Schools and parents want a first robot that children of eight and over build themselves and then program with picture blocks. Screen-only coding courses lose these children, and finished robots teach nothing about how a machine goes together. We need a tracked coding robot kit in pin-and-beam construction. It takes its program by radio or from its own keys, senses an obstacle ahead, and plays sounds. Its head and two arms can be posed and stay where they are put. The arms carry a tray, so that a program can fetch and deliver something. Children should be able to see the drive's gears at work.

The kit must join the building pieces that customers already own, so those interface sizes are fixed. It is used indoors on tables, floors and thin carpet, and it lives on a classroom shelf between lessons.

| Target or limit | Value |
|---|---|
| Volume | 60,000 kits a year |
| Factory cost, without packaging | at most €18 |
| Shelf space, tray in carrying position, loose leads included | 240 wide, 260 deep, 240 high (mm) |
| Mass, ready to run | at most 800 g |
| Supply | 6 V from AA cells |
| Load on the tray | 50 g block, up to 60 mm across, also with the arms stretched forward |
| Speed on the flat | 0.10 to 0.20 m/s |
| Turning | on the spot, loaded |
| Ground clearance | at least 5 mm |
| Existing pieces | holes 5.2 mm on a 10 mm grid; beams 9.8 mm square; cross-shaped axles 5.0 mm over ribs 1.8 mm thick |
| Safety | EN 71-1 and EN 62115; cells behind a cover that needs a tool, whose screw stays with it |

**Design reasoning**

## What the tray and the turn ask for

Two loads size the robot. The first is a turn on the spot, where the tracks scrub sideways. At the mass limit plus load, 0.85 kg, it weighs 8.3 N. With a wheelbase of 110 mm, tracks 140 mm apart, friction 0.8 and all the weight on the end wheels, each track must pull 0.8 × 8.3 × 110 / (2 × 140) = 2.6 N.

The second is the tray at arm's length. With the arms taken as fully straight, a block on the tray's front edge lies 177 mm from the shoulder; the tray and fists (about 55 g) are centred at 137 mm. No pose reaches further. With the arms' own weight, each shoulder must hold 0.09 N m.

## Where the heavy things go

| Choice | Taken | Considered | Why it loses |
|---|---|---|---|
| Steering | a motor for each track | one motor and a steering clutch | cannot run the tracks in opposite directions |
| Driven wheel | raised, 30 mm above the lower axles | at floor level | the gearbox reaches 24.9 mm below its output; on an axle 22 mm high it would hit the floor |
| Cells | in the controller's back | under the chassis | 11.4 mm remains between 5 mm clearance and the controller; a cell is 14.3 mm thick |
| Arm joints | snap balls held by friction | small servos | six more drives do not fit the cost aim |

The controller is the torso. Its side sockets put the chassis beams at ±50 mm, on the grid. Four cells side by side make a bay 60 mm wide. The door is 63.1 mm wide and passes between the gearboxes' fins with about 2 mm a side, so the cells come straight out.

The robot does not tip with its arms out. About the front axle, block and tray pull with some 90 N mm. The other 600 g, even if centred only 50 mm behind that axle, hold with 295 N mm.

## From 12,500 rpm to walking pace

One sprocket turn moves the band about 80 mm, so the speed window means 75 to 150 rpm. A brushed 130 motor turns at 12,500 rpm on 6 V. Four stages (8:24, 10:30, 10:30, 10:36) give 97:1, or 129 rpm and 0.17 m/s free. With one 3:1 stage fewer it would run at 0.5 m/s.

The motor gives 0.7 mN m at its best point. Through 97:1 at 72 % that is 0.049 N m, or 3.9 N at the band, against the 2.6 N needed.

The output gear's cross socket goes right through, so one gearbox serves both sides and needs one set of moulds. The motor stands upright and drives a crown gear, which keeps the housing two grid pitches wide.

## Keeping a rubber band on

A smooth band would need high tension to drive by friction, and its plain bearings would pay for that. Instead each sprocket tooth carries a crest 0.9 mm high, which enters notches 1 mm deep in the band. The crests drive and also guide it. The band wraps less than 60° of the sprocket, so two or three of the 16 teeth are in at once. It is moulded 1.5 % short, just enough to hold it down. The rear rims are crowned by 2.5° to centre it. The front wheels are the kit's 32-tooth gear, which saves a mould.

## Arms, neck and the closed loop

Each arm link has a 10 mm ball at one end and two sprung jaws at the other. The jaws' lips stand 9.45 mm apart, so each gives 0.28 mm as the ball enters, and 0.1 mm once it sits. I estimate 42 N a jaw; with friction 0.35 that holds 2 × 42 × 0.35 × 5 mm = 0.15 N m.

| Joint | Needs | Has |
|---|---|---|
| Shoulder, each | 0.09 N m | 0.15 N m, estimated |
| Elbow, each | 0.06 N m | 0.15 N m, estimated |
| Wrist, each | 0.03 N m | 0.15 N m, estimated |
| Head tilt | under 0.005 N m | 0.02 N m, estimated |

A forced joint should let go before it breaks. I expect the ball to leave at about 0.42 N m. The blade behind an elbow or wrist ball is 3.2 × 5.4 mm (9.2 mm³), so it then sees 46 MPa. The cross-shaped stub behind a shoulder ball has only about 7.7 mm³ and sees 55 MPa. ABS's bending strength is about 65 MPa, so the stub's margin is small: its sharp root must be rounded, then tested.

Two O-rings on the neck's trunnion, squeezed by 0.35 mm between the head shells, brake the tilt. With the tray in both fists, arms and torso form a loop, so the arms mainly swing together.

## What each piece is made of

At 60,000 kits a year every plastic piece pays for a mould. Moulding asks for draft, so holes narrow to a gripping land at mid-depth, and beams are parted there.

| Pieces | Material | Process |
|---|---|---|
| Beams, sleeves, axle carriers, controller, rear wheels, arms and their shells, face plate, pupils | ABS: stiff, holds size, springs enough for jaws | injection moulding |
| Pins, axles, collars, sprockets, front wheels, pinions, cluster gears | acetal: springs back, slides well | injection moulding |
| Crown and output gears | PA6, to run against acetal | injection moulding |
| Gearbox, speaker housing, head shells, neck, lenses | PC: see-through and tough | injection moulding |
| Tracks | TPE | injection moulding round a core |
| Cell contacts | spring steel 0.3 mm, nickel-plated | stamping |
| Boards | FR4 | etched, soldered |

Pins are 5.28 mm in 5.2 mm holes, and beads at their split ends catch in the counterbore at the hole's far end. The two cluster gears do mesh acetal on acetal; one mould for both is worth that.

Bought: cells, motors and their capacitors, speaker, switches, infrared pair, plugs, header, screws, the door's nut, O-rings and steel gear pins.

## Wires a child can plug in

The cells feed a small port board in the back shell. It carries three sockets flush with the back, and an eight-way header joins it to the main board as the shells close. The speaker's plug is three ways wide, so it enters neither motor's socket. Leads are 1.3 mm thick and are pinched in 1.0 mm gaps where they leave the gearboxes and the speaker. They loop freely behind the robot, where they can be followed by eye.

Each motor has a resettable fuse that holds 0.25 A and trips by 0.5 A, below the stall current of 0.55 to 0.75 A. The slide switch cuts everything. Fuses, motor drivers, radio and amplifier are planned, but must still be laid out on the boards.

The infrared pair has its own small board below the main board, and four soldered leads join the two. It looks out 23.5 mm above the floor, between the front crossbeam, whose top is at 16.9 mm, and the tray in its carrying position, whose beams hang down to 48 mm. On the chest, 97 mm up, a load more than about 35 mm high on the tray would stand in its view, and low obstacles would pass under it.

## Who builds what, in which order

The factory closes the gearboxes, the controller, the speaker unit and the head with tapping screws. The child pins the axle carriers to the chassis beams and these to the controller, then adds gearboxes, wheels and tracks, and last the outer beams, collars and crossbeams. Speaker, neck, head, shoulders, arms and tray follow; cells, door and plugs come at the end. The door hooks in by two tabs and is held by one captive M3 screw. To change a track, pull the collars and the outer beam.

## Against the brief

| Target | Verdict |
|---|---|
| Volume | met: every made piece is moulded, stamped or a printed board |
| Cost | not shown: parts, moulds and assembly must be costed against €18; served by one gearbox for both sides, one arm link for both sides, a gear used as a wheel, and unpowered arms |
| Shelf space | met: 209 wide over the axle ends, about 232 deep with leads, 205 high with the head tipped back |
| Mass | met on an estimate of 680 g |
| Supply | met: four AA cells, 6 V |
| 50 g on the tray | room met for blocks over 30 mm: 70 mm clear between the brackets; holding at arm's length to be tested, since the joint friction is estimated |
| Speed | met on fresh cells: 0.17 m/s free, 0.14 m/s at rated torque; below about 4.7 V the latter drops under 0.10 m/s, so a cell warning must come first |
| Turning loaded | not fully shown: 3.9 N against 2.6 N plus band and bearing drag, which must be worked out; to be tested on carpet |
| Clearance | met: 7.1 mm under the crossbeams |
| Existing pieces | met: holes 5.2 on a 10 mm grid, beams 9.8, axles 5.0 over 1.8 mm ribs |
| Safety | cover and captive screw met; the full standards to be tested |
| Program, obstacle, sound | keys, sensor and speaker drawn; radio and amplifier still to be laid out, sensing range to be tested |
| Building from age eight | not shown: the balls' push-in force must be worked out and tried |

Weak spots still open:
- There are no encoders. Distance and turn angle depend on run time and on the cells' state, so the same program drifts. Encoders are needed unless the buyer, not yet asked, allows it.
- The motor fuse holds only just the current at rated torque, so long hard pushing may trip it. It needs more hold, but must still trip a stall on weak cells.
- Jaws under constant stress will relax, and the arms will loosen with age. The shoulders can lose 40 % of their grip; how soon must be worked out.
- The tray is an open frame, and small objects fall through its 30 mm gap. The brief allows blocks that small, so it needs a floor.
- The smoked gearbox dims the view of the gears, so it must be moulded clear.
- The front crossbeam hides obstacles less than about 17 mm high from the infrared pair when they are close to it. If the buyer, still to be asked, counts these, the pair must move forward.
- A tray tipped well down stands in the infrared pair's view. With the wrists bent 29° down from the carrying position, its front lower beam hangs to about 20 mm above the floor, and the robot can't sense what lies beyond it. The building guide must say to level the tray before driving; a stop at the wrists would tip it back when the arms are raised.

One test must come before release: the front crossbeam, the tray in its carrying position and the floor can each throw an echo back to the infrared pair, so it must be tested against all three.

design.py (build123d, millimetres) builds the pieces and their assembly, and ends with product, the parts list, where each made piece names the folder of its shop programs. Its other words: bodies: what moves as one, the first standing still; joins: how the copies of a body hold; joints: a tree, each at 0 in the pose drawn; stops: copies that meet at the end of a range; loops: pins that close a linkage; couples: gears, screws, belts and cables; rolls: how it runs on the floor; cables: drawn only; order: each copy with the way it comes from, and how far; show: about six seconds of the product at work; along: threaded on before the wire is fixed; carries: the load of its use; yearly: how many are made in a year; spec: the ratings, loads, sizes and flows of such a product; drives: what moves each axis; tools: tool points with their payload. Part 1 of 3:

FILE: design.py
"""Tracked coding robot kit: a pin-and-beam droid on two tracks, with a controller for a chest and a tray in its fists."""

import math

from build123d import *


# ---- The building system
PITCH = 10
CELL = 9.8  # section of a beam
HALF = CELL / 2
DRAFT = 0.6
HOLE, LAND = 5.2, 1.2  # a hole is drafted but for a plain land on each side of its waist
SLOT, SLOT_DRAFT = (7.4, 2), 4  # side slots of a hole; they narrow to 1.3 at its waist, so that an axle's rib rides over them
SEAT_D, SEAT_DEEP = 6.2, 0.9  # counterbore for a pin's flange or bead
POCKET = [(2.9, 3.7), (-2.9, 3.7), (-1.1, 2.1), (1.1, 2.1)]  # between two holes of a beam
POCKET_DEEP = 2.8
WINDOW, WINDOW_DEEP, TUBE_D = (7.6, 6.8), 2.6, 7.6  # a grid beam is cored out round each hole's tube
PIN_D, PIN_BORE, BARB, FLANGE_D, FLANGE_W = 5.28, 3.2, 0.3, 6, 1.6
SLIT_W, SLIT_DEEP, WAIST_SLIT = 1.4, 8, (2, 15)
AXLE_D, AXLE_RIB = 5, 1.8
GRIP, PLAY = 0.08, 0.2  # of a cross hole on its axle, which drives by its form; of a moulded slip fit
COLLAR_D, SHORT_COLLAR, COLLAR_GAP, COLLAR_BITE = 7.8, 4.8, 1.2, 0.3
SLEEVE_D, SLEEVE_L = 8.6, 29.8
SCREW_HOLE, PILOT, PC_PILOT, BOSS_D, WELL_D, WELL_BORE = 2.4, 1.8, 1.9, 5, 7.4, 4.8  # for tapping screws 2.2

# ---- Running gear; places are (y, z), layers are distances from the middle plane
WHEEL_R, SPROCKET_R = 20, 11.7
BAND, TREAD_H, TREAD_W, TREADS, TRACK_W = 2, 1, 3.4, 32, 26
STRETCH = 1  # the band is moulded so much inside its two lower wheels, 1.5 % short, which keeps it down on the sprockets
# Each sprocket tooth has a crest at one end. The crests stand in two rows of notches in the band, which they drive and keep in line
CREST_H, CREST_W, NOTCHES, NOTCH_L, NOTCH_DEEP, NOTCH_PLAY = 0.9, 3, 73, 2.2, 1, 0.3
AXLE_Z = WHEEL_R - STRETCH + BAND + TREAD_H
FRONT, REAR, DRIVE = (-50, AXLE_Z), (60, AXLE_Z), (40, AXLE_Z + 3 * PITCH)
CARRIER_X, MOTOR_X, INNER_X, TRACK_X, OUTER_X = 40, 45, 50, 70, 90
TIE_Y, SUPPORT_Y = 10, 20
FRONT_TEETH, SPROCKET_TEETH, SPROCKET_HALF, SPROCKET_ROOT = 32, 16, 4.4, 8.8
DRUM_R, RIM_W, PULLEY_W, SPOKES = 16.8, 6, 12, 12
RIM_CROWN = 2.5  # degrees; the two rims make a crowned pulley, on which the band centres itself

# ---- Gear motor, about its output axis: X rearward, Y up, Z along the axle
MODULE, SHIFT, BACKLASH = 0.5, 0.3, 0.08
PINION_TEETH, CROWN_TEETH, SMALL_TEETH, LARGE_TEETH, OUTPUT_TEETH = 8, 24, 10, 30, 36
RATIO = CROWN_TEETH / PINION_TEETH * (LARGE_TEETH / SMALL_TEETH) ** 2 * OUTPUT_TEETH / SMALL_TEETH
STAGE = MODULE * (SMALL_TEETH + LARGE_TEETH) / 2
LAST_STAGE = MODULE * (SMALL_TEETH + OUTPUT_TEETH) / 2 + 0.25  # both gears are shifted
DOWN, UP = -50, 47  # the gear train runs down and up again
PIN_3 = Vector(LAST_STAGE, 0)
PIN_2 = PIN_3 + Vector(STAGE, 0).rotate(Axis.Z, DOWN)
PIN_1 = PIN_2 + Vector(STAGE, 0).rotate(Axis.Z, UP)
GEAR_PIN_D, GEAR_PIN_L, GEAR_BORE, PINION_BORE = 1.5, 16, 1.6, 1.97
GEAR_PIN_PLAY, HUB_PLAY = 0.03, 0.12  # the pins stand snugly in both halves, which they locate
CROWN_Z, SECOND_Z, THIRD_Z, OUTPUT_Z = -6.5, -6.5, -1.3, 1.6
CROWN_H, CROWN_UNDER, CLUSTER_H, WHEEL_W, OUTPUT_W, END_PLAY = 9, 2.3, 7.7, 2, 4.5, 0.15
CLUSTER_GATE_R, CROWN_GATE_R = 3.7, 2.5  # the gears are gated outside their thrust faces, the crown on a rib of its hub
# each gear's place, its lower face, its height, its play below, and its pin's lower end; its teeth push the crown onto the post below
GEAR_SEATS = [(PIN_1, CROWN_Z, CROWN_H, 0.03, -8.6), (PIN_2, SECOND_Z, CLUSTER_H, END_PLAY, -8.6), (PIN_3, THIRD_Z, CLUSTER_H, END_PLAY, -7.4)]
HUB_D = 7.4
CASE = [(-12, -24.9), (42, -24.9), (42, 43), (-4, 43), (-4, 13), (-12, 13)]
CASE_HALF, CASE_WALL = 9.9, 2  # two pitches wide, so that the cell door passes between the motors; the inner face
CASE_SCREWS = [(-4.8, -17.5), (34.8, -9.5), (4, 33)]
CASE_FINS, CASE_SOCKETS = (33, 36, 39), (10, 30)
MOTOR_D, MOTOR_FLATS, MOTOR_L, MOTOR_CAP, MOTOR_TABS = 20.1, 15.1, 25, 5, 3  # brushed motor, size 130
MOTOR_SHAFT, MOTOR_SHAFT_L, MOTOR_BOSS, MOTOR_BOSS_H, TERMINAL_X = 2, 9, 6.1, 1.6, 6.6
MOTOR_Y, PINION_W = PIN_1.Y + 3.6 + MOTOR_SHAFT_L, 4.4
WIRE_D, WIRE_NIP = 1.3, 1  # a lead is pinched where it leaves its housing

# ---- Controller: X across, Y up from the floor, Z forward
BODY_X, BODY_Y, BODY_FRONT, BODY_RIM, WALL = 40, (16.4, 117.6), 5, -25, 2
RELIEF = 2.5  # of the chest and keypad panels
CHEST_FOOT = [(9.5, 72), (9.5, 92), (20, 104), (20, 117)]
CHEST_TOP = [(5.5, 72), (5.5, 93.5), (15.5, 105), (15.5, 116.8)]
KEYPAD_FOOT, KEYPAD_TOP, KEYPAD_FIELD = (-33, 25, 32.5, 77), (-29.5, 21.5, 36.5, 73.5), (-28.5, 19, 37.5, 64)
PANEL_LINES = [[(38.4, 106), (30.2, 97.8), (30.2, 82)], [(17, 22.3), (34, 19.2)], [(23.6, 31.5), (23.6, 26.3), (17, 22.3), (12.2, 21)], [(34, 17.5), (34, 46.5), (38.2, 49.8)]]
RIVETS = [(37, 108), (37, 101.5), (37, 72.3), (37, 67), (36, 45.5), (36, 19.3), (30, 23), (17.4, 19.6), (11.4, 19.4), (11.4, 25.4)]
SIDE_SOCKETS = [(0, AXLE_Z + k * PITCH) for k in (0, 1, 7, 8, 9)] + [(SUPPORT_Y, AXLE_Z)]
SOCKET_X = (36.1, 44.9)
NECK_Y, TOP_CATCH = 20, BODY_Y[1] - PITCH + 1
BUTTONS = [(x, y) for y in (46.5, 58.5) for x in (-23, -3.5, 11)]
POWER_SWITCH, STATUS_LED = (-4, 68.5), (-14, 68.5)
EYE_Y, EYE_X = 23.5, 4.3  # the infrared pair looks out over the front crossbeam and under the tray
BOARD, BOARD_Z, BOARD_T = (-33, 27, 29, 85), -0.4, 1.6
BOARD_SCREWS = [(-24, 40), (4, 40), (-24, 68), (17, 68)]
# The port board lies inside the back. It carries the three sockets and the cells' leads, and plugs into the main board as the shells close
PORT_BOARD, PORT_Z, PORT_SCREWS = (-25, 25, 22.5, 38.5), BODY_RIM + 4, [(-9, 27.5), (9, 27.5)]
PLUGS, PLUG_WAYS, PLUG_PITCH, PLUG_H = [(-18, 27.5), (0, 27.5), (18, 27.5)], (2, 3, 2), 2, 8.4  # right motor, speaker, left motor
PLUG_OFFSET = 0.55  # a JST PH header's pins stand off its middle, 1.7 from the wall with the key slot
HEADER_AT, HEADER_WAYS, HEADER_PITCH, HEADER_SOCKET_H = (0, 34.5), 8, 2.54, 8.5
SENSOR_BOARD, SENSOR_Z = (-16, 24.5, 19.2, 28.2), -5.3  # below the main board
SENSOR_SCREWS = [(-13, EYE_Y), (13, EYE_Y)]
BATTERY_PADS, LEAD_PADS, SENSOR_PADS = [(22, 35.5), (-17.5, 35.5)], [(17 + 2 * k, 34) for k in range(4)], [(17 + 2 * k, EYE_Y) for k in range(4)]
BODY_SCREWS, BODY_SCREW_Z = [(x, y) for y in (23.3, 110.5) for x in (-30, 30)], -8
AA_D, AA_L, AA_PITCH, AA_Z = 14.3, 50.3, 15, -16.6  # cell IEC LR6 (AA)
# A cell presses each tongue back by 1.15, and the contact's lip and legs spring with it. A rib stops it before it yields
STRIP, TONGUE_W, TONGUE_ROOT, TONGUE_L, TONGUE_R, TONGUE_ANGLE, TONGUE_FREE, TONGUE_STOP = 0.3, 5, 0.3, 8.6, 1.2, 13, 7.5, 0.3
CONTACT_H, CONTACT_LIP, CONTACT_W, CONTACT_GAP, CONTACT_STAND = 14.3, 1.5, 13, 7, 1.1
FOOT, FOOT_L, FOOT_BARB = (-3, -0.6), 5, 0.4  # from the plate's edge: it passes through the bay's floor, and its barb catches behind
CONTACT_PILOT, TAG_EYE = {1: (-5, -5), 2: (0, -5)}, (CONTACT_W / 2 + sum(FOOT) / 2, 1.6 - CONTACT_H - FOOT_L)
TONGUE_RISE = CONTACT_STAND + STRIP + TONGUE_R * (1 - math.cos(math.radians(TONGUE_ANGLE))) + TONGUE_L * math.sin(math.radians(TONGUE_ANGLE))
BAY_X, BAY_Y, BAY_FLOOR, BAY_WALL = 2 * AA_PITCH, (44, 44 + AA_L + 2 * TONGUE_RISE), -9.2, 1.8
BRIDGES, ENDS = [(-AA_PITCH, -1), (0, 1), (AA_PITCH, -1)], [(-1.5 * AA_PITCH, 1), (1.5 * AA_PITCH, 1)]  # a contact's middle, and the way it faces
BACK_Z, DOOR_Z, DOOR_SCREW, DOOR_TABS, DOOR_PLAY = BODY_RIM - WALL, BODY_RIM - 0.2, (0, 107), (-AA_PITCH, AA_PITCH), 0.25
DOOR_X, DOOR_Y = BAY_X + BAY_WALL - DOOR_PLAY, (BAY_Y[0] - BAY_WALL + DOOR_PLAY, BAY_Y[1] + BAY_WALL - DOOR_PLAY)
DOOR_LUG, DOOR_TAB_W, DOOR_SWING, NAIL_ROOM = 20, 10, 10, 2.5
DOOR_SCREW_L, DOOR_WAIST, NUT_Z = 10, 5.5, BACK_Z + 6.9  # the screw leaves the nut before its thread reaches the door's

# ---- Speaker unit, lying on the controller
NECK_Z = BODY_Y[1] + 0.1 + HALF
POD_FRONT, POD_CHAMBER, POD_WALL = (-25, 31, 5.1, 25), (-17, 23, 23.4, 58), 1.6
POD_SCREWS, POD_FLOOR, POD_LID_Z = [(17.3, 29.5), (-11.3, 52.3)], -3.3, 3.2
SPEAKER_AT, SPEAKER_Z = (3, 41), -2.4
SPEAKER_D, SPEAKER_H, SPEAKER_RIM, SPEAKER_GASKET, SPEAKER_TRAY, SPEAKER_FLOOR, SPEAKER_CUP = 28, 5, 2, 0.6, 2.6, 22, 13.5

# ---- Head: X across, Y up from the eye line, Z forward from the face
HEAD_TURN, HEAD_TILT, HEAD_PIVOT, PIVOT_Z = 3, 12, (-16, -11), 167
FACE = [(14, -10.4), (21.6, -17.3), (33, -17.3), (47, -6.2), (47.3, 8.5), (44, 13), (34, 19.4), (23.6, 19.9), (17, 14.8)]
FACE_FIELD = [(15, -8.4), (22.4, -15.2), (32.3, -15), (44.9, -5.2), (45.1, 8), (42.4, 11.8), (33.4, 17.6), (24.2, 18.2), (17.8, 12.8)]
BROW_OUT = [(48.6, 8.5), (45.1, 13.7), (34.8, 20.2), (23.2, 20.7), (16.6, 15.8)]
BROW_IN = [(47, 8.5), (44, 12.6), (34.3, 18.8), (23.8, 19.3), (17.2, 14.3)]
BROW_EDGE = [(44.2, 7.5), (41.6, 10.6), (33.2, 16.2), (24.8, 16.6), (18.6, 10.8)]
SKULL_FRONT = [(26, -20), (48.3, -6.6), (48.4, 4.4), (46.3, 8), (43.6, 12.3), (34.1, 18.4), (24, 18.9), (17.4, 13.9)]
SKULL_RIM = [(27, -22.5), (48.7, -7.4), (48.7, 4.5), (46.6, 8.2), (43.8, 12.5), (34.2, 18.6), (23.9, 19.1), (17.3, 14.1)]
SKULL_BACK = [(-16, 0.76, 0.93), (-24, 0.42, 0.65)]  # depth, and the share of the rim's cheeks and of its height
FACE_BACK, SKULL_Z, SKULL_WALL = -2, -6.5, 1.6
HEAD_EYES, EYE_D, LENS_D, EYE_FLAT = [(-28.7, 0.3), (28.7, 0.3)], 25.8, 20.4, -11.2
HEAD_SCREWS, HEAD_SCREW_Z = [(-8, 2), (8, 2)], -11
PEG_D, PEG_L, CREST = 3, 2.8, (-9, 9, 7.5, 20)
TRUNNION_D, SADDLES, STEM_W, STEM_T, NECK_SLOT = 4, (-6.5, 6.5), 7, 4.4, -15
RING_X, RING_CORD, RING_SQUEEZE = 9.2, 1.5, 0.35  # two O-rings on the trunnion brake the tilt
TRUNNION_END = RING_X + 2.8
RING_RIBS, RING_REACH = [(s * (RING_X - 0.7), HEAD_PIVOT[0]) for s in (-1, 1)], TRUNNION_D / 2 + RING_CORD - RING_SQUEEZE

# ---- Arms: X along the link, Z outward from the shoulder beam
BEND = 45  # of the angled beams
SHOULDER_Z = AXLE_Z + 11 * PITCH
ARM_X = INNER_X + HALF + 0.4
UPPER_L, FORE_L, POST_L = 48, 45.5, 43.5
UPPER_ANGLE, FORE_ANGLE, TRAY_ANGLE = 23, 45, 3  # forward of plumb; nose up
# The left arm, from the pose as drawn: turn is the swing about X, tilt the twist about Z, lean the swing sideways. The tray ends the swing to the rear.
ARM_RANGES = {"shoulder": {"turn": (-11, 255), "tilt": (-15, 5), "lean": (-2, 30)},
              "elbow": {"turn": (-15, 33), "tilt": (-5, 10), "lean": (-12, 5)},
              "wrist": {"turn": (-29, 7), "tilt": (-35, 45), "lean": (-27, 40)}}
TILT_RANGE = (-30.5, 6.5)
BALL_D, BALL_BITE, BALL_FLAT, BALL_CORE, JAW_GAP = 10, 0.1, 4.4, 3.6, 9.45
JAW_OUT, JAW_HALF, JAW_KNEE, JAW_ROOT = 8, 5, (3.5, 8), (8.6, 3.4)
JAW_MOUTH = [(-2.9, 7.5), (-1.35, JAW_GAP / 2)]  # from tip to lip
SHOULDER_MOUTH = [(-10.5, 6.2), (-3, 5.6), (-1.6, JAW_GAP / 2)]
WEB, WEB_HALF, BLADE_HALF, BLADE_L, LINK_TUBE = 2.4, 3.6, 2.7, 9.5, 8.4  # a link is a cross of two webs, and a blade carries its ball
BLADE_T = 3.2  # a joint that is forced against its stop lets its ball go before the blade breaks
UPPER_PIN, FORE_PIN, SHELL_Z = 13, 20, 10.8
SHELL_TOP, SHELL_WALL, LINK_Z = SHELL_Z + PITCH, 1.6, SHELL_Z - PITCH / 2
SADDLE = 8  # from a shell's pin to the fork that straddles its link and keeps it from turning
# a shell is lofted through plans: height, then half widths at its stations along the link
UPPER_PLANS = [(5, [(-9, 6), (-4, 12), (8, 15.5), (22, 15), (34, 12), (45, 8.5)]),
               (12, [(-8.6, 5.8), (-3.8, 11.4), (8, 14.5), (22, 13.6), (34, 10.6), (45, 7.6)]),
               (18.6, [(-7.6, 5.2), (-3.2, 9.8), (7.5, 11.4), (21, 9.2), (33.5, 6.6), (45, 5.2)]),
               (SHELL_TOP, [(-5.8, 4.2), (-2.2, 7.8), (7, 8.8), (19, 6), (33, 4.2), (45, 3.6)])]
UPPER_RIM = [(-20, 11.2), (-3, 11.2), (5, 5.9), (12, 5.9), (26, 8.4), (39, 12.8), (41.5, 18), (65, 18)]
FORE_PLANS = [(8.4, [(-11, 5), (6, 9.4), (19, 11), (29, 12), (37, 8.4), (52, 3)]),
              (15.9, [(1, 4.4), (9, 7.4), (19, 9), (28.5, 9.2), (36, 6.2), (48, 2.6)]),
              (SHELL_TOP, [(12.5, 2.6), (15, 4.6), (20, 5.8), (26.5, 5.4), (30, 3.6), (33, 2)])]
FORE_RIM = [(-15, 13.2), (4, 13.2), (15, 10.2), (30, 9.4), (36, 12.4), (49, 13.8), (60, 13.8)]
# the seams across their flanks, in plan
UPPER_SEAMS = [[(9.3, 12.8), (10.3, 16.5)], [(12.5, 12.3), (13.6, 16.5)], [(21.2, 16), (20.9, 13.8), (21.7, 11.9), (27.7, 5.6)], [(32.7, 7.5), (38.8, 7.9)]]
FORE_SEAMS = [[(7.7, 5), (7, 7.4)], [(13.6, 5.6), (13, 8.4)], [(19.4, 6.4), (18.4, 9.2)], [(25, 6.2), (26.2, 9.6)]]
FIST_X, FIST_H, FIST_OUT, FIST_TIP, FIST_KNUCKLE = INNER_X - 5, 19.6, 19, 56.5, 52
FIST_BALL = ARM_X + LINK_Z - FIST_X
FIST_PLAN = [(20, 0), (FIST_TIP, 0), (FIST_KNUCKLE, FIST_OUT), (24, FIST_OUT), (9, 17.5), (9, FIST_BALL)]


# ---- Sketches and features that many pieces share
def polar(r, angle):
    return r * math.cos(math.radians(angle)), r * math.sin(math.radians(angle))


def across(half):
    """A whole outline from its right half, listed from the bottom up."""
    return [*half, *[(-x, y) for x, y in reversed(half)]]


def along(half):
    """A whole outline from its upper half, listed from left to right."""
    return [*[(x, -y) for x, y in half], *reversed(half)]


def discs(d, *spots):
    with BuildSketch() as sketch:
        with Locations(*(spots or [(0, 0)])):
            Circle(d / 2)
    return sketch.sketch


def rings(outer, inner, *spots):
    return discs(outer, *spots) - discs(inner, *spots)


def pads(w, h, *spots, r=0):
    with BuildSketch() as sketch:
        with Locations(*(spots or [(0, 0)])):
            RectangleRounded(w, h, r) if r else Rectangle(w, h)
    return sketch.sketch


def panel(x0, x1, y0, y1, r=0, grow=0):
    return pads(x1 - x0 + 2 * grow, y1 - y0 + 2 * grow, ((x0 + x1) / 2, (y0 + y1) / 2), r=r)


def outline(points, r=0, grow=0):
    clockwise = sum((u - x) * (v + y) for (x, y), (u, v) in zip(points, [*points[1:], points[0]])) > 0
    with BuildSketch() as sketch:
        Polygon(*(points[::-1] if clockwise else points), align=None)
        if grow:
            offset(amount=grow, kind=Kind.INTERSECTION)
        if r:
            fillet(sketch.vertices(), r)
    return sketch.sketch


def oval(rx, ry, spot):
    with BuildSketch() as sketch:
        with Locations(spot):
            Ellipse(rx, ry)
    return sketch.sketch


def strokes(*lines, width=0.5):
    """Narrow strips along open polylines."""
    with BuildSketch() as sketch:
        for line in lines:
            for start, end in zip(line, line[1:]):
                SlotCenterPoint((Vector(*start) + Vector(*end)) / 2, end, width)
    return sketch.sketch


def cross(*spots, size=-GRIP):
    """Section of the kit's cross axle; by default the hole that grips it."""
    with BuildSketch() as sketch:
        Rectangle(2 * AXLE_D, AXLE_RIB + size)
        Rectangle(AXLE_RIB + size, 2 * AXLE_D)
        Circle((AXLE_D + size) / 2, mode=Mode.INTERSECT)
    return Sketch([Pos(*spot) * sketch.face() for spot in spots or [(0, 0)]])


def prism(sketch, start, end, draft=DRAFT):
    """Solids of a sketch between two heights; they narrow from start to end."""
    rise = Vector(0, 0, abs(end - start))
    solids = [Solid.extrude_taper(face, rise, draft) if draft else Solid.extrude(face, rise) for face in sketch.faces()]
    return [Pos(0, 0, start) * (solid if end > start else solid.mirror(Plane.XY)) for solid in solids]


def boss(sketch, start, end, draft=DRAFT):
    add(prism(sketch, start, end, draft))


def pocket(sketch, start, end, draft=DRAFT):
    add(prism(sketch, start, end, draft), mode=Mode.SUBTRACT)


def flare(size, depth):
    """A size at the mouth of a drafted hole that has the given size at that depth."""
    return size + 2 * depth * math.tan(math.radians(DRAFT))


def lofted(*levels):
    """A solid through (height, sketch) levels."""
    return Solid.make_loft([Pos(0, 0, z) * sketch.face().outer_wire() for z, sketch in levels], ruled=True)


def profile(points, width=80):
    """A side view (X, Z), drawn right across Y."""
    return Solid.extrude(Face(Wire.make_polygon([(x, -width / 2, z) for x, z in points])), (0, width, 0))


def turned(points, plane=Plane.XY):
    """A half section (radius, height), revolved about the plane's normal."""
    return plane * Solid.revolve(Face(Wire.make_polygon([(r, 0, z) for r, z in points])), 360, Axis.Z)


def rod(d, origin, way, length):
    return Solid.make_cylinder(d / 2, length, Plane(origin, z_dir=way))


def bore(mouth, waist, seat=SEAT_DEEP, d=HOLE, land=LAND):
    """Core of a hole from its mouth to its waist: a counterbore, a taper, and the land that grips."""
    depth, way = abs(mouth - waist), math.copysign(1, mouth - waist)
    counterbore = [(SEAT_D / 2, depth - seat), (SEAT_D / 2 + seat / 50, depth)] if seat else []
    half = [(0, 0), (d / 2, 0), (d / 2, land), (flare(d, depth - seat - land) / 2, depth - seat), *counterbore, (0, depth)]
    return turned([(r, waist + way * z) for r, z in half])


def bores(spots, *sizes):
    add([Pos(*spot) * bore(*sizes) for spot in spots], mode=Mode.SUBTRACT)


def pilots(spots, mouth, bottom, d=PILOT):
    """Holes for tapping screws."""
    pocket(discs(flare(d, abs(mouth - bottom) / 2), *spots), mouth, bottom)


# ---- Beams
def pin_holes(holes):
    """Cores of pin holes, each (place, directions of its side slots), from a face to the middle."""
    slots = [(place * Rot(0, 0, angle) * pads(*SLOT)).face() for place, angles in holes for angle in angles]
    return [*prism(Sketch(slots), HALF, 0, SLOT_DRAFT), *[place * bore(HALF, 0) for place, _ in holes]]


def beam(first, second=0, bend=0):
    """A round-ended beam: `first` holes up to the one at the origin, `second` more beyond a bend."""
    legs = [(180, first - 1), *([(bend, second)] if second else [])]
    ends = [Rot(0, 0, way) * Pos(count * PITCH, 0) for way, count in legs]
    with BuildPart() as part:
        with BuildSketch(mode=Mode.PRIVATE) as plan:
            for way, count in legs:
                with Locations(Rot(0, 0, way) * Pos(count * PITCH / 2, 0)):
                    SlotCenterToCenter(count * PITCH, CELL)
        boss(plan.sketch, 0, HALF)
        holes, pockets = [(Pos(0, 0), [] if second else [0])], []
        for way, count in legs:
            for k in range(1, count + 1):
                holes.append((Rot(0, 0, way) * Pos(k * PITCH, 0), [0, 90] if bend == BEND and k == count else [0]))
                pockets += [Rot(0, 0, way) * Pos((k - 0.5) * PITCH, 0) * Rot(0, 0, turn) * outline(POCKET).face() for turn in (0, 180)]
        if bend == BEND:  # the short leg ends in a cross hole
            holes.pop()
            pocket(ends[1] * cross(size=flare(-GRIP, HALF)), HALF, 0)
            pocket(ends[1] * discs(AXLE_D - 0.4), HALF, HALF - 0.8, 45)
        if bend == 90:  # one round pocket serves inside the corner
            pockets = [discs(3.2, (-4.1, 4.1)).face(), *[face for face in pockets if (face.center() - Vector(-HALF, HALF)).length > 3]]
        add(pin_holes(holes), mode=Mode.SUBTRACT)
        pocket(Sketch(pockets), HALF, HALF - POCKET_DEEP)
        if bend == BEND:  # two flutes mark each end
            pocket(discs(2.4, *[end * Pos(*polar(HALF + 0.7, way)) for end in ends for way in (-45, 45)]), HALF, 0)
        mirror(about=Plane.XY)
    return part.part


def make_beam_13():
    return beam(13)


def make_beam_9():
    return beam(9)


def make_beam_7():
    return beam(7)


def make_beam_5():
    return beam(5)


def make_beam_3():
    return beam(3)


def make_corner_beam():
    return beam(3, 2, 90)


def make_angled_beam():
    return beam(5, 3, BEND)


def grid_cores(cells, first):
    """What one face of a grid beam loses: a hole in every other cell from `first` on, and a window in the cells between."""
    places = [((k - (cells - 1) / 2) * PITCH, 0) for k in range(cells)]
    with BuildPart() as cores:
        boss(pads(*WINDOW, *places[1 - first::2], r=0.8), HALF, HALF - WINDOW_DEEP, 0)
        add([rod(TUBE_D, (x, -HALF, 0), (0, 1, 0), CELL) for x, _ in places[1 - first::2]], mode=Mode.SUBTRACT)
        add(pin_holes([(Pos(*place), [0]) for place in places[first::2]]))
    return cores.part.solids()


def grid_beam(cells):
    """A square beam whose holes alternate between Z and Y."""
    end, lean = cells * PITCH / 2 - (PITCH - CELL) / 2, flare(0, HALF) / 2
    with BuildPart() as part:
        with BuildSketch(Plane.XZ):
            Polygon(*across([(end - lean, -HALF), (end, 0), (end - lean, HALF)]), align=None)
        extrude(amount=HALF, both=True)
        for first in (0, 1):
            add([Rot(90 * first + turn, 0, 0) * core for core in grid_cores(cells, first) for turn in (0, 180)], mode=Mode.SUBTRACT)
    return part.part


def make_grid_beam_11():
    return grid_beam(11)


def make_grid_beam_7():
    return grid_beam(7)


def make_grid_beam_5():
    return grid_beam(5)


def make_grid_beam_3():
    return grid_beam(3)


# ---- Pins, axles and collars
def pin_end(length):
    """Half section of a pin's shank, from its flange to its tip."""
    return [(PIN_D / 2, FLANGE_W / 2), (PIN_D / 2, length - 0.7), (HOLE / 2 - 0.3, length - 0.1)]


def beads(plane, length):
    """A crescent lip on each leg, with a ramp each way. With the legs closed by BARB, the two make a circle that passes the hole."""
    r = HOLE / 2
    half = [(0, length - 1.1), (r - 0.36, length - 1.1), (r, length - 0.75), (r, length - 0.65), (r - 0.4, length - 0.1), (0, length - 0.1)]
    return [plane * Pos(0, s * BARB) * turned(half) for s in (-1, 1)]


def slit(plane, length, deep):
    """The gap between a pin's legs, round at its root."""
    with BuildSketch(Plane.YZ.offset(-PITCH / 2)) as gap:
        with Locations((0, length)):
            SlotOverall(2 * deep, SLIT_W, rotation=90)
    return plane * Solid.extrude(gap.sketch.face(), (PITCH, 0, 0))


def solid_peg(origin, way):
    """A pin's half, moulded on another piece in the plane of its parting; its legs bend by 1.5 % on the way in."""
    plane = Plane(origin, x_dir=(0, 0, 1), z_dir=way)
    with BuildPart() as peg:
        add(turned([(0, -0.6), (PIN_D / 2, -0.6), *pin_end(PITCH)[1:], (0, PITCH - 0.1)], plane))
        add(beads(plane, PITCH))
        add(slit(plane, PITCH, PITCH - 0.8), mode=Mode.SUBTRACT)
    return peg.part


PIN_AXIS = Plane(origin=(0, 0, 0), x_dir=(0, 0, 1), z_dir=(1, 0, 0))


def pin_bore(reach):
    """Half section of a pin's bore, from its far end by its waist to its near end."""
    return [(PIN_BORE / 2, reach - 0.1), (PIN_BORE / 2 - 0.2, (reach - PITCH) / 2), (PIN_BORE / 2, 0.1 - PITCH)]


def pin_ends(pitches):
    """Plane and length of a pin's near and far end; a long pin's far slit lies across its other two."""
    return [(Plane((0, 0, 0), x_dir=(0, 0, 1), z_dir=(-1, 0, 0)), PITCH), (Plane((0, 0, 0), x_dir=(0, pitches - 1, 2 - pitches), z_dir=(1, 0, 0)), pitches * PITCH)]


def pin(pitches):
    """A hollow friction pin along X: one pitch before its flange and `pitches` beyond, with beads at both ends."""
    reach = pitches * PITCH
    with BuildPart() as part:
        near = [(r, -z) for r, z in reversed(pin_end(PITCH))]
        flange = [(FLANGE_D / 2, -FLANGE_W / 2), (FLANGE_D / 2, FLANGE_W / 2)]
        add(turned([(0, 0.1 - PITCH), *near, *flange, *pin_end(reach), (0, reach - 0.1)], PIN_AXIS))
        for plane, length in pin_ends(pitches):
            add(beads(plane, length))
            add(slit(plane, length, SLIT_DEEP), mode=Mode.SUBTRACT)
        add(turned([(0, reach - 0.1), *pin_bore(reach), (0, 0.1 - PITCH)], PIN_AXIS), mode=Mode.SUBTRACT)
        if pitches > 1:  # the middle has no bead: it grips by the spring of its slit wall
            with Locations((sum(WAIST_SLIT) / 2, 0)):
                Box(WAIST_SLIT[1] - WAIST_SLIT[0], SLIT_W, PITCH, mode=Mode.SUBTRACT)
    return part.part


def make_pin():
    return pin(1)


def make_long_pin():
    return pin(2)


def axle(length):
    with BuildPart() as part:
        extrude(Plane.YZ * cross(size=0), length / 2, both=True)
        tip, r = length / 2, AXLE_D / 2
        add(turned([(0, -tip), (r - 0.5, -tip), (r + 0.2, 0.7 - tip), (r + 0.2, tip - 0.7), (r - 0.5, tip), (0, tip)], PIN_AXIS), mode=Mode.INTERSECT)
    return part.part


def make_axle_70():
    return axle(70)


def make_axle_60():
    return axle(60)


def make_axle_30():
    return axle(30)


def cross_socket(spots, mouth, waist):
    """A cross hole that narrows from its mouth to grip the axle at its waist, with a lead-in."""
    pocket(cross(*spots, size=flare(-GRIP, abs(mouth - waist))), mouth, waist)
    pocket(discs(AXLE_D - 0.4, *spots), mouth, mouth + math.copysign(0.8, waist - mouth), 45)


def collar(length):
    """A slit spring collar; its jaws are drawn closer than the axle's ribs."""
    half = length / 2
    with BuildPart() as part:
        boss(discs(COLLAR_D), 0, half)
        pocket(discs(2.6, *[polar(COLLAR_D / 2 + 0.7, 45 + 90 * k) for k in range(4)]), half, 0)
        jaws = pads(AXLE_RIB + PLAY, flare(AXLE_D - COLLAR_BITE, half)) + pads(AXLE_D + PLAY, AXLE_RIB + PLAY)
        pocket(jaws + panel(0, COLLAR_D, -COLLAR_GAP / 2, COLLAR_GAP / 2), half, 0)
        pocket(discs(AXLE_D + PLAY + 0.4), half, half - 0.8, 45)
        mirror(about=Plane.XY)
    return part.part


def make_collar():
    return collar(SHORT_COLLAR)


def make_long_collar():
    return collar(CELL)


def make_sleeve():
    """Ties the two side beams together through the track; a pin's bead catches in each window"""
    end = SLEEVE_L / 2
    half = [(HOLE / 2, end - SEAT_DEEP), (SEAT_D / 2, end - SEAT_DEEP), (SEAT_D / 2, end), (SLEEVE_D / 2, end)]
    with BuildPart() as part:
        add(turned([*half, *[(r, -z) for r, z in reversed(half)]], PIN_AXIS))
        for way in (-1, 1):
            pocket(pads(2.1, SEAT_D + 0.1, (-PITCH / 2, 0), (PITCH / 2, 0)), way * HALF, 0)
    return part.part


def make_axle_carrier():
    """A cross hole for the guard rod, a bearing for the front axle, a pin hole, and a peg for the crossbeam."""
    with BuildPart() as part:
        boss(pads(2 * PITCH + CELL, CELL), 0, HALF)
        cross_socket([(-PITCH, 0)], HALF, 0)
        bores([(0, 0), (PITCH, 0)], HALF, 0)
        pocket(pads(1.8, 7.4, (-PITCH / 2, 0), (PITCH / 2 - 0.2, 0), r=0.6), HALF, HALF - 4)
        mirror(about=Plane.XY)
        add(solid_peg((-PITCH, -PITCH / 2, 0), (0, -1, 0)))
    return part.part


# ---- Wheels and track
def toothed(teeth, flank):
    """A toothed outline from one flank: (radius, half thickness) from root to tip, three points."""
    with BuildSketch() as sketch:
        with BuildLine():
            for k in range(teeth):
                rising, falling, following = ([polar(r, 360 * n / teeth + side * math.degrees(half / r)) for r, half in flank] for n, side in ((k, -1), (k, 1), (k + 1, -1)))
                ThreePointArc(*rising)
                Line(rising[-1], falling[-1])
                ThreePointArc(*falling)
                Line(falling[0], following[0])
        make_face()
    return sketch.sketch


def make_front_wheel():
    """The kit's 32-tooth double-bevel gear, used as a wheel."""
    root, holes = WHEEL_R - 2.4, [polar(PITCH, 90 * k) for k in range(4)]
    with BuildPart() as part:
        boss(toothed(FRONT_TEETH, [(root, 1.3), (root + 1.3, 1.05), (WHEEL_R - 0.02, 0.55)]), 0, 3.9, 0)
        add(turned([(0, 0), (WHEEL_R + 1, 0), (WHEEL_R + 1, 0.9), (root - 0.2, 3.8), (0, 3.8)]), mode=Mode.INTERSECT)
        pocket(discs(2 * root - 3.2), 3.8, 0.9)
        boss(discs(COLLAR_D, (0, 0), *holes), 0.9, HALF)
        boss(pads(2 * PITCH, 1.4) + pads(1.4, 2 * PITCH), 0.9, 3.4, 0)
        cross_socket([(0, 0), *holes], HALF, 0)
        mirror(about=Plane.XY)
    return part.part


def make_sprocket():
    root = SPROCKET_ROOT
    flank = [(root, 0.85), (root + 1.6, 0.8), (SPROCKET_R - 0.01, 0.45)]
    crests = [Rot(0, 0, 360 * k / SPROCKET_TEETH) * outline(along([(SPROCKET_R - 1, 0.6), (SPROCKET_R + CREST_H, 0.45)])).face() for k in range(SPROCKET_TEETH)]
    with BuildPart() as part:
        boss(toothed(SPROCKET_TEETH, flank), 0, SPROCKET_HALF, 0)
        pocket(discs(2 * root - 2.6), SPROCKET_HALF, 0.8)
        boss(discs(COLLAR_D), 0.8, HALF)
        pocket(discs(2.6, *[polar(5.7, 90 * k) for k in range(4)]), 0.8, 0, 0)
        cross_socket([(0, 0)], HALF, 0)
        mirror(about=Plane.XY)
        boss(Sketch(crests), SPROCKET_HALF - CREST_W, SPROCKET_HALF, 0)
    return part.part


def make_rear_wheel():
    """Half of a spoked pulley: the rim stands above Z = 0, the drum below."""
    drum, inside, holes = RIM_W - PULLEY_W + 0.1, DRUM_R - 1.4, [(0, PITCH), (0, -PITCH)]
    hub = drum + 1.5 * PITCH - 0.2
    with BuildSketch() as windows:
        Circle(inside)
        Circle(5, mode=Mode.SUBTRACT)
        for k in range(SPOKES // 2):
            if 360 / SPOKES * k != 90:  # the pin holes take the place of two spokes
                Rectangle(2 * inside + 1, 1.2, rotation=360 / SPOKES * k, mode=Mode.SUBTRACT)
    webs = Sketch([face for face in windows.faces() if abs(face.center().X) < 1])
    gaps = Sketch([face for face in windows.faces() if abs(face.center().X) > 1])
    with BuildPart() as part:
        boss(discs(2 * WHEEL_R), 0, RIM_W, RIM_CROWN)
        boss(discs(2 * DRUM_R), 0, drum)
        add(turned([(DRUM_R + 0.1, 0), (WHEEL_R - 1.4, 0), (WHEEL_R - 1.6, RIM_W - 1.8), (DRUM_R + 0.2, RIM_W - 1.8)]), mode=Mode.SUBTRACT)
        add(turned([(0, RIM_W), (inside + 0.6, RIM_W), (5, RIM_W - 3), (0, RIM_W - 3)]), mode=Mode.SUBTRACT)  # the dish
        for end in (RIM_W, drum):
            pocket(gaps, end, 0)
            pocket(webs, end, math.copysign(0.9, end))
        boss(discs(TUBE_D, *holes), 0, RIM_W - 1)
        boss(discs(COLLAR_D), 0, hub)
        bores(holes, RIM_W, -1, 0, HOLE, 2)
        for mouth in (hub, drum):
            cross_socket([(0, 0)], mouth, 0)
    return part.part


def track_path(depth):
    """The loop round sprocket, front wheel and rear wheel, in (y, z), at a depth in the band."""
    wheels = [(Vector(*DRIVE), SPROCKET_R + depth), *[(Vector(*at), WHEEL_R - STRETCH + depth) for at in (FRONT, REAR)]]
    normals = [math.degrees(math.atan2((b - a).Y, (b - a).X) - math.acos((p - q) / (b - a).length)) for (a, p), (b, q) in zip(wheels, wheels[1:] + wheels[:1])]
    edges = []
    for k, (centre, r) in enumerate(wheels):
        first, (onward, next_r) = normals[k - 1], wheels[(k + 1) % 3]
        wrap = (normals[k] - first) % 360
        arc = [centre + Vector(*polar(r, first + wrap * share)) for share in (0, 0.5, 1)]
        edges += [Edge.make_three_point_arc(*arc), Edge.make_line(arc[-1], onward + Vector(*polar(next_r, normals[k])))]
    return Wire(edges)


def make_track():
    """A rubber band, flat inside but for its sunk notches; every other tread stops short of the edges."""
    # It is drawn at its moulded length, so its stretch lies inside the lower wheels
    outer, middle = track_path(BAND), track_path(BAND / 2)

    def spaced(face, path, count, start):
        shares = [(start + k / count) % 1 for k in range(count)]
        return [Plane(origin=path.position_at(share), x_dir=path.tangent_at(share), z_dir=(0, 0, 1)).location * face for share in shares]

    treads = spaced(outline(across([(TREAD_W / 2 - 0.4, -TREAD_H), (TREAD_W / 2 + 0.2, 0.5)])).face(), outer, TREADS, 0.3 / TREADS)
    tooth = Vector(*DRIVE) + Vector(*polar(SPROCKET_R + BAND / 2, 65 + (DRIVE_ANGLE - 65) % (360 / SPROCKET_TEETH)))
    notch = outline(across([(NOTCH_L / 2 - 0.25, BAND / 2 - NOTCH_DEEP), (NOTCH_L / 2 + 0.1, BAND / 2 + 0.4)])).face()
    notches, lane = Sketch(spaced(notch, middle, NOTCHES, middle.param_at_point(tooth))), PITCH - SPROCKET_HALF
    with BuildPart() as part:
        extrude(Face(outer, [track_path(0)]), TRACK_W / 2, dir=(0, 0, 1), both=True)
        extrude(Sketch(treads[::2]), TRACK_W / 2, both=True)
        extrude(Sketch(treads[1::2]), TRACK_W / 2 - 3, both=True)
        for s in (-1, 1):
            pocket(notches, s * (lane - NOTCH_PLAY), s * (lane + CREST_W + NOTCH_PLAY), 0)
    return part.part


# ---- Gear motor
def spur(teeth, shift):
    """Involute teeth, 20 degrees, with one tooth on +X."""
    pitch, pressure = MODULE * teeth / 2, math.radians(20)
    base, root, tip = pitch * math.cos(pressure), pitch - MODULE * (1.25 - shift), pitch + MODULE * (0.95 + shift)
    thick = MODULE * (math.pi / 2 + 2 * shift * math.tan(pressure)) - BACKLASH

    def half(r):
        slant = math.acos(min(base / r, 1))
        return r * (thick / (2 * pitch) + math.tan(pressure) - pressure - math.tan(slant) + slant)

    return toothed(teeth, [(r, half(r)) for r in (root, (root + tip) / 2, tip)])


def pinion_blank():
    with BuildPart() as part:
        boss(spur(PINION_TEETH, SHIFT), 0, PINION_W, 0)
    return part.part


def make_pinion():
    with BuildPart() as part:
        add(pinion_blank())
        pocket(discs(PINION_BORE), 0, PINION_W, 0)  # reamed
    return part.part


def make_crown_gear():
    """Its pinion lies under the disc; the long hub above keeps it from rocking on its pin."""
    under, disc, high, rim, face = CROWN_UNDER, 1.35, 1.15, 6.5, 1.1
    with BuildPart() as part:
        boss(spur(SMALL_TEETH, SHIFT), 0, under, 0)
        boss(discs(2 * rim + 0.2), under, under + disc, 0)
        with BuildSketch(*[Plane(origin=polar(rim, 360 * k / CROWN_TEETH), x_dir=polar(1, 360 * k / CROWN_TEETH + 90), z_dir=polar(1, 360 * k / CROWN_TEETH)) for k in range(CROWN_TEETH)]):
            Polygon(*across([(0.54, under + disc), (0.13, under + disc + high)]), align=None)
        extrude(amount=-face)
        boss(discs(4) + strokes([(-CROWN_GATE_R, 0), (CROWN_GATE_R, 0)], width=1.3), under + disc, CROWN_H)
        pocket(discs(GEAR_BORE), 0, CROWN_H, 0)
    return part.part


def make_cluster_gear():
    with BuildPart() as part:
        boss(spur(LARGE_TEETH, -SHIFT), 0, WHEEL_W, 0)
        boss(spur(SMALL_TEETH, SHIFT), WHEEL_W, CLUSTER_H, 0)
        pocket(discs(GEAR_BORE), 0, CLUSTER_H, 0)
    return part.part


def make_output_gear():
    """Its cross socket goes right through, so that one gear motor serves either side."""
    with BuildPart() as part:
        boss(spur(OUTPUT_TEETH, SHIFT), 0, OUTPUT_W, 0)
        ends = (CASE_HALF - OUTPUT_Z, -CASE_HALF - OUTPUT_Z)
        for start, end in zip((OUTPUT_W, 0), ends):
            boss(discs(HUB_D), start, end)
        for end in ends:
            cross_socket([(0, 0)], end, -OUTPUT_Z)
    return part.part


def motor_section(grow=0):
    return discs(MOTOR_D + 2 * grow) & pads(2 * MOTOR_D, MOTOR_FLATS + 2 * grow)

def case_half(side):
    """Half of the smoked housing; side 1 takes the screws' heads, side -1 their threads."""
    floor, bottom, top, x = CASE_HALF - CASE_WALL, CASE[0][1], CASE[2][1], PIN_1.X
    with BuildPart() as part:
        boss(outline(CASE, r=3), 0, CASE_HALF)
        chamfer(part.faces().sort_by(Axis.Z)[-1].edges(), 1.2)
        boss(pads(52, 1.5, *[(19.5, y) for y in CASE_FINS]), 0, CASE_HALF + 1.4)
        pocket(pads(0.8, 42, (9, 8), (30, 8)), CASE_HALF, CASE_HALF - 0.4, 0)  # panel lines
        pocket(outline(CASE, r=1, grow=-CASE_WALL), 0, floor)
        # cradle: a wall at the can's front, a rib round it, and two stops behind the end cap
        boss(pads(30, 1.6, (x + 1, MOTOR_Y - 0.8), (x + 1, MOTOR_Y + 12)), floor, 0)
        boss(pads(1.5, 4, (x - 8.6, MOTOR_Y + MOTOR_L + 2.15), (x + 8.6, MOTOR_Y + MOTOR_L + 2.15)), floor, 0)
        add(rod(MOTOR_BOSS + 0.1, (x, MOTOR_Y - 2, 0), (0, 1, 0), 3), mode=Mode.SUBTRACT)
        add([Plane((x, MOTOR_Y + 10, 0), x_dir=(1, 0, 0), z_dir=(0, 1, 0)) * s for s in prism(motor_section(0.08), 0, 4, 0)], mode=Mode.SUBTRACT)
        add([rod(WIRE_NIP, (x + s * TERMINAL_X, top - 3, 0), (0, 1, 0), 4) for s in (-1, 1)], mode=Mode.SUBTRACT)
        # two pin sockets underneath; the carrier takes the row that lies inboard
        boss(pads(TUBE_D, 8, *[(u, bottom + 4.8) for u in CASE_SOCKETS]), floor + 0.5, PITCH / 2)
        add([rod(TUBE_D - 0.2, (u, bottom + 0.8, PITCH / 2), (0, 1, 0), 7.9) for u in CASE_SOCKETS])
        add([rod(d, (u, bottom - 1, PITCH / 2), (0, 1, 0), depth + 1) for u in CASE_SOCKETS for d, depth in ((HOLE, CELL), (SEAT_D, SEAT_DEEP))], mode=Mode.SUBTRACT)
        # posts for the gear pins, and the output bearing
        for spot, low, high, play, pin_z in GEAR_SEATS:
            reach = low + high + END_PLAY if side > 0 else play - low
            boss(discs(flare(3.7, floor - reach), spot), floor, reach)
            bores([spot], reach, pin_z + GEAR_PIN_L + 0.3 if side > 0 else -pin_z, 0, GEAR_PIN_D + GEAR_PIN_PLAY, 1.8)
        bearing = OUTPUT_Z + OUTPUT_W + END_PLAY
        boss(discs(HUB_D + 3.2), floor, bearing)
        if side < 0:
            boss(discs(2.8, polar(5.6, 130), polar(5.6, 230)), floor, END_PLAY - OUTPUT_Z)  # these bear the output gear's face
        hub = flare(HUB_D, LAND - CASE_HALF + (OUTPUT_Z + OUTPUT_W if side > 0 else -OUTPUT_Z))
        bores([(0, 0)], bearing - 0.1, CASE_HALF, 0, hub + HUB_PLAY)
        if side > 0:
            boss(discs(WELL_D, *CASE_SCREWS), floor, 0)
            pocket(discs(WELL_BORE, *CASE_SCREWS), CASE_HALF + 1.4, 2)
            pocket(discs(SCREW_HOLE, *CASE_SCREWS), 2, 0, 0)
        else:
            boss(discs(BOSS_D + 0.2, *CASE_SCREWS), floor, 0)
            pilots(CASE_SCREWS, 0, floor + 0.3, PC_PILOT)
            mirror(about=Plane.XY, mode=Mode.REPLACE)
    return part.part


def make_motor_cover():
    return case_half(1)


def make_motor_case():
    return case_half(-1)


def make_motor():
    with BuildPart() as part:
        boss(motor_section(), 0, MOTOR_CAP - MOTOR_L, 0)
        fillet(part.faces().sort_by(Axis.Z)[-1].edges(), 0.9)
        boss(motor_section(-0.5), MOTOR_CAP - MOTOR_L, -MOTOR_L, 0)  # end cap
        boss(discs(MOTOR_BOSS), 0, MOTOR_BOSS_H, 0)
        pocket(discs(MOTOR_SHAFT + 0.04), MOTOR_BOSS_H, -MOTOR_BOSS_H - 1, 0)
        boss(discs(MOTOR_BOSS), -MOTOR_L, -MOTOR_L - MOTOR_TABS / 2, 0)
        boss(pads(0.4, 2, (-TERMINAL_X, 0), (TERMINAL_X, 0)), -MOTOR_L, -MOTOR_L - MOTOR_TABS, 0)
    return part.part


def make_motor_shaft():
    with BuildPart() as part:
        boss(discs(MOTOR_SHAFT), -MOTOR_BOSS_H - 0.9, MOTOR_SHAFT_L, 0)
        chamfer(part.edges().group_by(Axis.Z)[-1], 0.2)
    return part.part


def make_capacitor():
    with BuildPart() as part:
        Cylinder(0.9, 3.8, rotation=(0, 90, 0))
        Cylinder(0.25, 2 * TERMINAL_X - 0.4, rotation=(0, 90, 0))
    return part.part


# ---- Controller
def front_panels(drop):
    """The raised chest and keypad; dropped by a wall, the room behind them."""
    foot, top = BODY_FRONT - drop, BODY_FRONT + RELIEF - drop
    chest = [[(x, min(y, BODY_Y[1] - 0.6 - drop - 0.2 * k)) for x, y in half] for k, half in enumerate((CHEST_FOOT, CHEST_TOP))]
    return [lofted((foot, outline(across(chest[0]))), (top, outline(across(chest[1])))), lofted((foot, panel(*KEYPAD_FOOT)), (top, panel(*KEYPAD_TOP)))]


def socket_plane(side, y, z):
    return Plane((0, z, -y), x_dir=(0, 1, 0), z_dir=(side, 0, 0))


def make_controller_front():
    inner, face = BODY_FRONT - WALL, BODY_FRONT + RELIEF
    with BuildPart() as part:
        boss(panel(-BODY_X, BODY_X, *BODY_Y, r=1.5), BODY_RIM, BODY_FRONT)
        add(front_panels(0))
        add([socket_plane(s, *spot) * tube for s in (-1, 1) for spot in SIDE_SOCKETS for tube in prism(discs(CELL - 0.2), BODY_X - 1, SOCKET_X[1])])
        webs = [(0, z + PITCH / 2) for y, z in SIDE_SOCKETS if (y, z + PITCH) in SIDE_SOCKETS]
        add([socket_plane(s, *spot) * web for s in (-1, 1) for spot in webs for web in prism(pads(3, 4.6), BODY_X - 1, SOCKET_X[1])])
        pocket(panel(-BODY_X, BODY_X, *BODY_Y, r=0.5, grow=-WALL), BODY_RIM, inner)
        add(front_panels(WALL), mode=Mode.SUBTRACT)
        # pads behind the side sockets give the pins' beads an edge to catch
        for low, high, depth in ((BODY_Y[0] + 1, AXLE_Z + 4.5, BODY_RIM + 0.6), (AXLE_Z, AXLE_Z + 14.5, -4.5), (AXLE_Z + 65.5, BODY_Y[1] - 1, -4.5)):
            boss(pads(3, high - low, *[(s * (SOCKET_X[0] + 1.45), (low + high) / 2) for s in (-1, 1)]), inner, depth)
        for s in (-1, 1):
            boss(outline([(s * x, TOP_CATCH - 0.27 + y) for x, y in ((5.9, 0), (15.2, 0), (15.2, 8), (13.4, 8), (13.4, 2), (5.9, 2))]), face - WALL, BODY_RIM + 1.8)  # and so do two ribs under the top holes
            for spot in SIDE_SOCKETS:
                add([socket_plane(s, *spot) * core for core in prism(discs(HOLE), SOCKET_X[0] - 0.5, SOCKET_X[1], 0) + prism(discs(SEAT_D), SOCKET_X[1] - SEAT_DEEP, SOCKET_X[1], 0)], mode=Mode.SUBTRACT)
            add(rod(HOLE, (s * PITCH, BODY_Y[1], -NECK_Y), (0, -1, 0), CELL), mode=Mode.SUBTRACT)
        # infrared window, below the keypad: an oval dish with a wall between emitter and receiver
        boss(panel(-11.6, 11.6, BODY_Y[0] + 1, EYE_Y + 5), BODY_FRONT - 0.1, 0.2, 0)
        add(lofted((2, oval(8, 3.6, (0, EYE_Y))), (BODY_FRONT + 0.1, oval(10, 4.8, (0, EYE_Y)))), mode=Mode.SUBTRACT)
        boss(pads(1.4, 9.8, (0, EYE_Y)), 1.9, BODY_FRONT - 0.2)
        boss(pads(1.4, 8, (0, EYE_Y)), 0.2, SENSOR_Z + BOARD_T)
        pocket(discs(5.3, (-EYE_X, EYE_Y), (EYE_X, EYE_Y)), BODY_FRONT, 0.2)
        pocket(oval(10.5, 7, (0, BODY_Y[1] - 1)), face, face - 0.6, 0)  # badge field
        # keypad
        pocket(panel(*KEYPAD_FIELD, r=1), face, face - 0.4, 0)
        boss(pads(9.6, 9.6, *BUTTONS), face - WALL, 3.2, 0)
        pocket(pads(6.8, 6.8, *BUTTONS), 3.2, face)
        pocket(pads(5, 2.5, POWER_SWITCH) + discs(3.4, STATUS_LED), face, face - WALL, 0)
        # panel lines and rivet marks
        lines = [[(-38.4, 69.6), (-34, 69.6)], [(26, 69.6), (38.4, 69.6)], [(0, 29.5), (0, 31.5)], *[[(s * x, y) for x, y in line] for line in PANEL_LINES for s in (-1, 1)]]
        pocket(strokes(*lines) + discs(1.2, *across(RIVETS)), BODY_FRONT, BODY_FRONT - 0.3, 0)
        foot, top = KEYPAD_FOOT[2], KEYPAD_TOP[2]  # the middle line goes on up the keypad's slope
        add(Rot(0, 0, 90) * profile([(foot - 1, BODY_FRONT - 0.3), (foot, BODY_FRONT - 0.3), (top, face - 0.3), (top, face + 1), (foot - 1, face + 1)], 0.5), mode=Mode.SUBTRACT)
        # bosses
        for spots, start, end in ((BOARD_SCREWS, face - WALL, BOARD_Z + BOARD_T), (SENSOR_SCREWS, inner, SENSOR_Z + BOARD_T), (BODY_SCREWS, inner, BODY_SCREW_Z)):
            boss(discs(BOSS_D, *spots), start, end)
            pilots(spots, end, start + 0.6)
        boss(panel(-0.9, 0.9, DOOR_SCREW[1] + 1.6, BODY_Y[1] - 1), face - WALL, NUT_Z + 2.7)  # this rib backs the door's nut
    return part.part


def door_outline(play=0, nail=0):
    """The door, and the lug for its screw."""
    return panel(-DOOR_X, DOOR_X, *DOOR_Y, grow=play) + panel(-DOOR_LUG / 2 - play, DOOR_LUG / 2 + play, BAY_Y[1] - 3, DOOR_SCREW[1] + 4 + play + nail, r=2)


def contact_width(cells):
    return CONTACT_W + (cells - 1) * AA_PITCH


def bay_end(way, depth):
    """Y at a depth into the bay, from the end wall that faces `way`."""
    return BAY_Y[way < 0] + way * depth


def foot_slots():
    """Slots in the bay's floor, with room for each foot to spring aside."""
    low, high = FOOT[0] - FOOT_BARB - 0.1, FOOT[1] + 0.05
    return pads(high - low, 1.2, *[(x + way * (contact_width(cells) + low + high) / 2, bay_end(way, CONTACT_STAND + STRIP - 0.5)) for cells, seats in ((2, BRIDGES), (1, ENDS)) for x, way in seats])


def plug_size(ways):
    """Outside of a JST PH header."""
    return 3.9 + (ways - 1) * PLUG_PITCH, 4.5


def make_controller_back():
    """The cell bay is sunk into it, and the port board's sockets end flush in its windows"""
    ledge, low, high = DOOR_Z + BAY_WALL, *BAY_Y
    bay, slope = (-BAY_X, BAY_X, low, high), flare(0, BAY_FLOOR - BACK_Z) / 2
    with BuildPart() as part:
        boss(panel(-BODY_X, BODY_X, *BODY_Y, r=1.5), BODY_RIM, BACK_Z, 3)
        boss(pads(40, 1.4, (0, BODY_Y[0] + WALL + 0.85)) + pads(1.4, 60, *[(s * (BODY_X - WALL - 0.85), 66) for s in (-1, 1)]), BODY_RIM, BODY_RIM + 1.5, 10)  # locating lips
        boss(door_outline(BAY_WALL, NAIL_ROOM), BODY_RIM, ledge, 0)
        boss(panel(*bay, grow=BAY_WALL), ledge, BAY_FLOOR + BAY_WALL)
        boss(discs(WELL_D, *BODY_SCREWS), BODY_RIM, BODY_SCREW_Z)
        boss(discs(BOSS_D, *PORT_SCREWS), BODY_RIM, PORT_Z)
        pilots(PORT_SCREWS, PORT_Z, BACK_Z + 1)
        boss(discs(9.4, DOOR_SCREW), ledge, NUT_Z + 2.4)
        pocket(panel(*bay, grow=slope), BACK_Z, BAY_FLOOR)
        pocket(door_outline(DOOR_PLAY, NAIL_ROOM), BACK_Z, DOOR_Z, 0)
        pocket(pads(DOOR_TAB_W + 0.6, 6, *[(x, low - 2.5) for x in DOOR_TABS]), BODY_RIM, ledge + 0.9, 0)
        pocket(pads(DOOR_TAB_W + 0.6, BAY_WALL + 0.5, *[(x, low - BAY_WALL / 2 + 0.25) for x in DOOR_TABS]), DOOR_Z, BODY_RIM, 0)
        for (x, y), ways in zip(PLUGS, PLUG_WAYS):
            pocket(pads(*[size + 0.6 for size in plug_size(ways)], (x, y + PLUG_OFFSET)), BACK_Z, BODY_RIM, 0)
        pocket(discs(WELL_BORE, *BODY_SCREWS), BACK_Z, BODY_SCREW_Z - 2)
        pocket(discs(SCREW_HOLE, *BODY_SCREWS), BODY_SCREW_Z - 2, BODY_SCREW_Z, 0)
        pocket(discs(3.5, DOOR_SCREW), DOOR_Z, NUT_Z)
        with BuildSketch(Plane.XY.offset(NUT_Z)):
            with Locations(DOOR_SCREW):
                RegularPolygon((5.5 - GRIP) / 2, 6, major_radius=False)  # nut ISO 4032 M3, pressed in
        extrude(amount=3, mode=Mode.SUBTRACT)
        # ribs part the cells; each contact slides in between the ribs behind it and the T-ribs before its edges
        boss(pads(1.3, 36, *[(k * AA_PITCH, (low + high) / 2) for k in (-1, 0, 1)]), BAY_FLOOR, BAY_FLOOR - 4)
        for way, places in ((1, (-2, -1, 1, 2)), (-1, (-2, 0, 2))):
            cells, head = [(k - 1.5) * AA_PITCH for k in range(4)], CONTACT_STAND + STRIP + 0.05
            tees = pads(1.9, 2.4, *[(k * AA_PITCH, bay_end(way, 0.6)) for k in places]) + pads(4.4, 1.2, *[(k * AA_PITCH, bay_end(way, head + 0.6)) for k in places])
            boss(tees & panel(*bay, grow=0.8), BAY_FLOOR, BAY_FLOOR - 7)
            boss(pads(1.3, 2, *[(x + s * (CONTACT_GAP / 2 + 0.15), bay_end(way, CONTACT_STAND - 1)) for x in cells for s in (-1, 1)]), BAY_FLOOR, ledge + 1, 0.5)
            boss(pads(1.5, 4, *[(x, bay_end(way, TONGUE_RISE - STRIP - TONGUE_STOP - 2)) for x in cells]), BAY_FLOOR, BAY_FLOOR - 5.8)  # the tongues' stops
        pocket(foot_slots(), BAY_FLOOR, BAY_FLOOR + BAY_WALL, 0)
    return part.part


def make_cell_door():
    """Two tabs hook its foot under the back. Its screw is turned through the tapped lug, and stays captive on its waist"""
    with BuildPart() as part:
        add(door_blank())
        pocket(discs(3, DOOR_SCREW), BACK_Z, DOOR_Z, 0)  # M3
    return part.part


def door_blank():
    foot, middle = DOOR_Y[0], sum(DOOR_Y) / 2
    with BuildPart() as part:
        boss(door_outline(), DOOR_Z, BACK_Z, 0)
        boss(pads(DOOR_TAB_W, 2.2, *[(x, foot + 1.1) for x in DOOR_TABS]), DOOR_Z, BODY_RIM + 0.15, 0)
        boss(pads(DOOR_TAB_W, 4.2, *[(x, foot + 0.1) for x in DOOR_TABS]), BODY_RIM + 0.15, BODY_RIM + 1.75, 0)
        boss(pads(2 * BAY_X - 2, 1.2, *[(0, middle + s * 15) for s in (-1, 1)]), DOOR_Z, AA_Z - AA_D / 2 - PLAY, 0)  # ribs keep the cells down
        boss(pads(1.2, AA_L - 2, *[(k * AA_PITCH, middle) for k in (-1, 0, 1)]), DOOR_Z, DOOR_Z + 4)  # and stiffen the door between them
        pocket(pads(16, 1, *[(0, DOOR_Y[1] - 4 - 2.5 * k) for k in range(4)]), BACK_Z, BACK_Z + 0.4, 0)  # thumb grip
    return part.part


def contact_foot(cells):
    """Outline of the barbed foot, from the plate's lower edge round to it again."""
    (inner, outer), catch, tip = (contact_width(cells) / 2 + x for x in FOOT), -CONTACT_H - BAY_WALL - 0.1, -CONTACT_H - FOOT_L
    return [(inner, -CONTACT_H), (inner, tip), (outer - 0.1, tip), (outer + FOOT_BARB, catch - 0.4), (outer + FOOT_BARB, catch), (outer, catch), (outer, -CONTACT_H)]
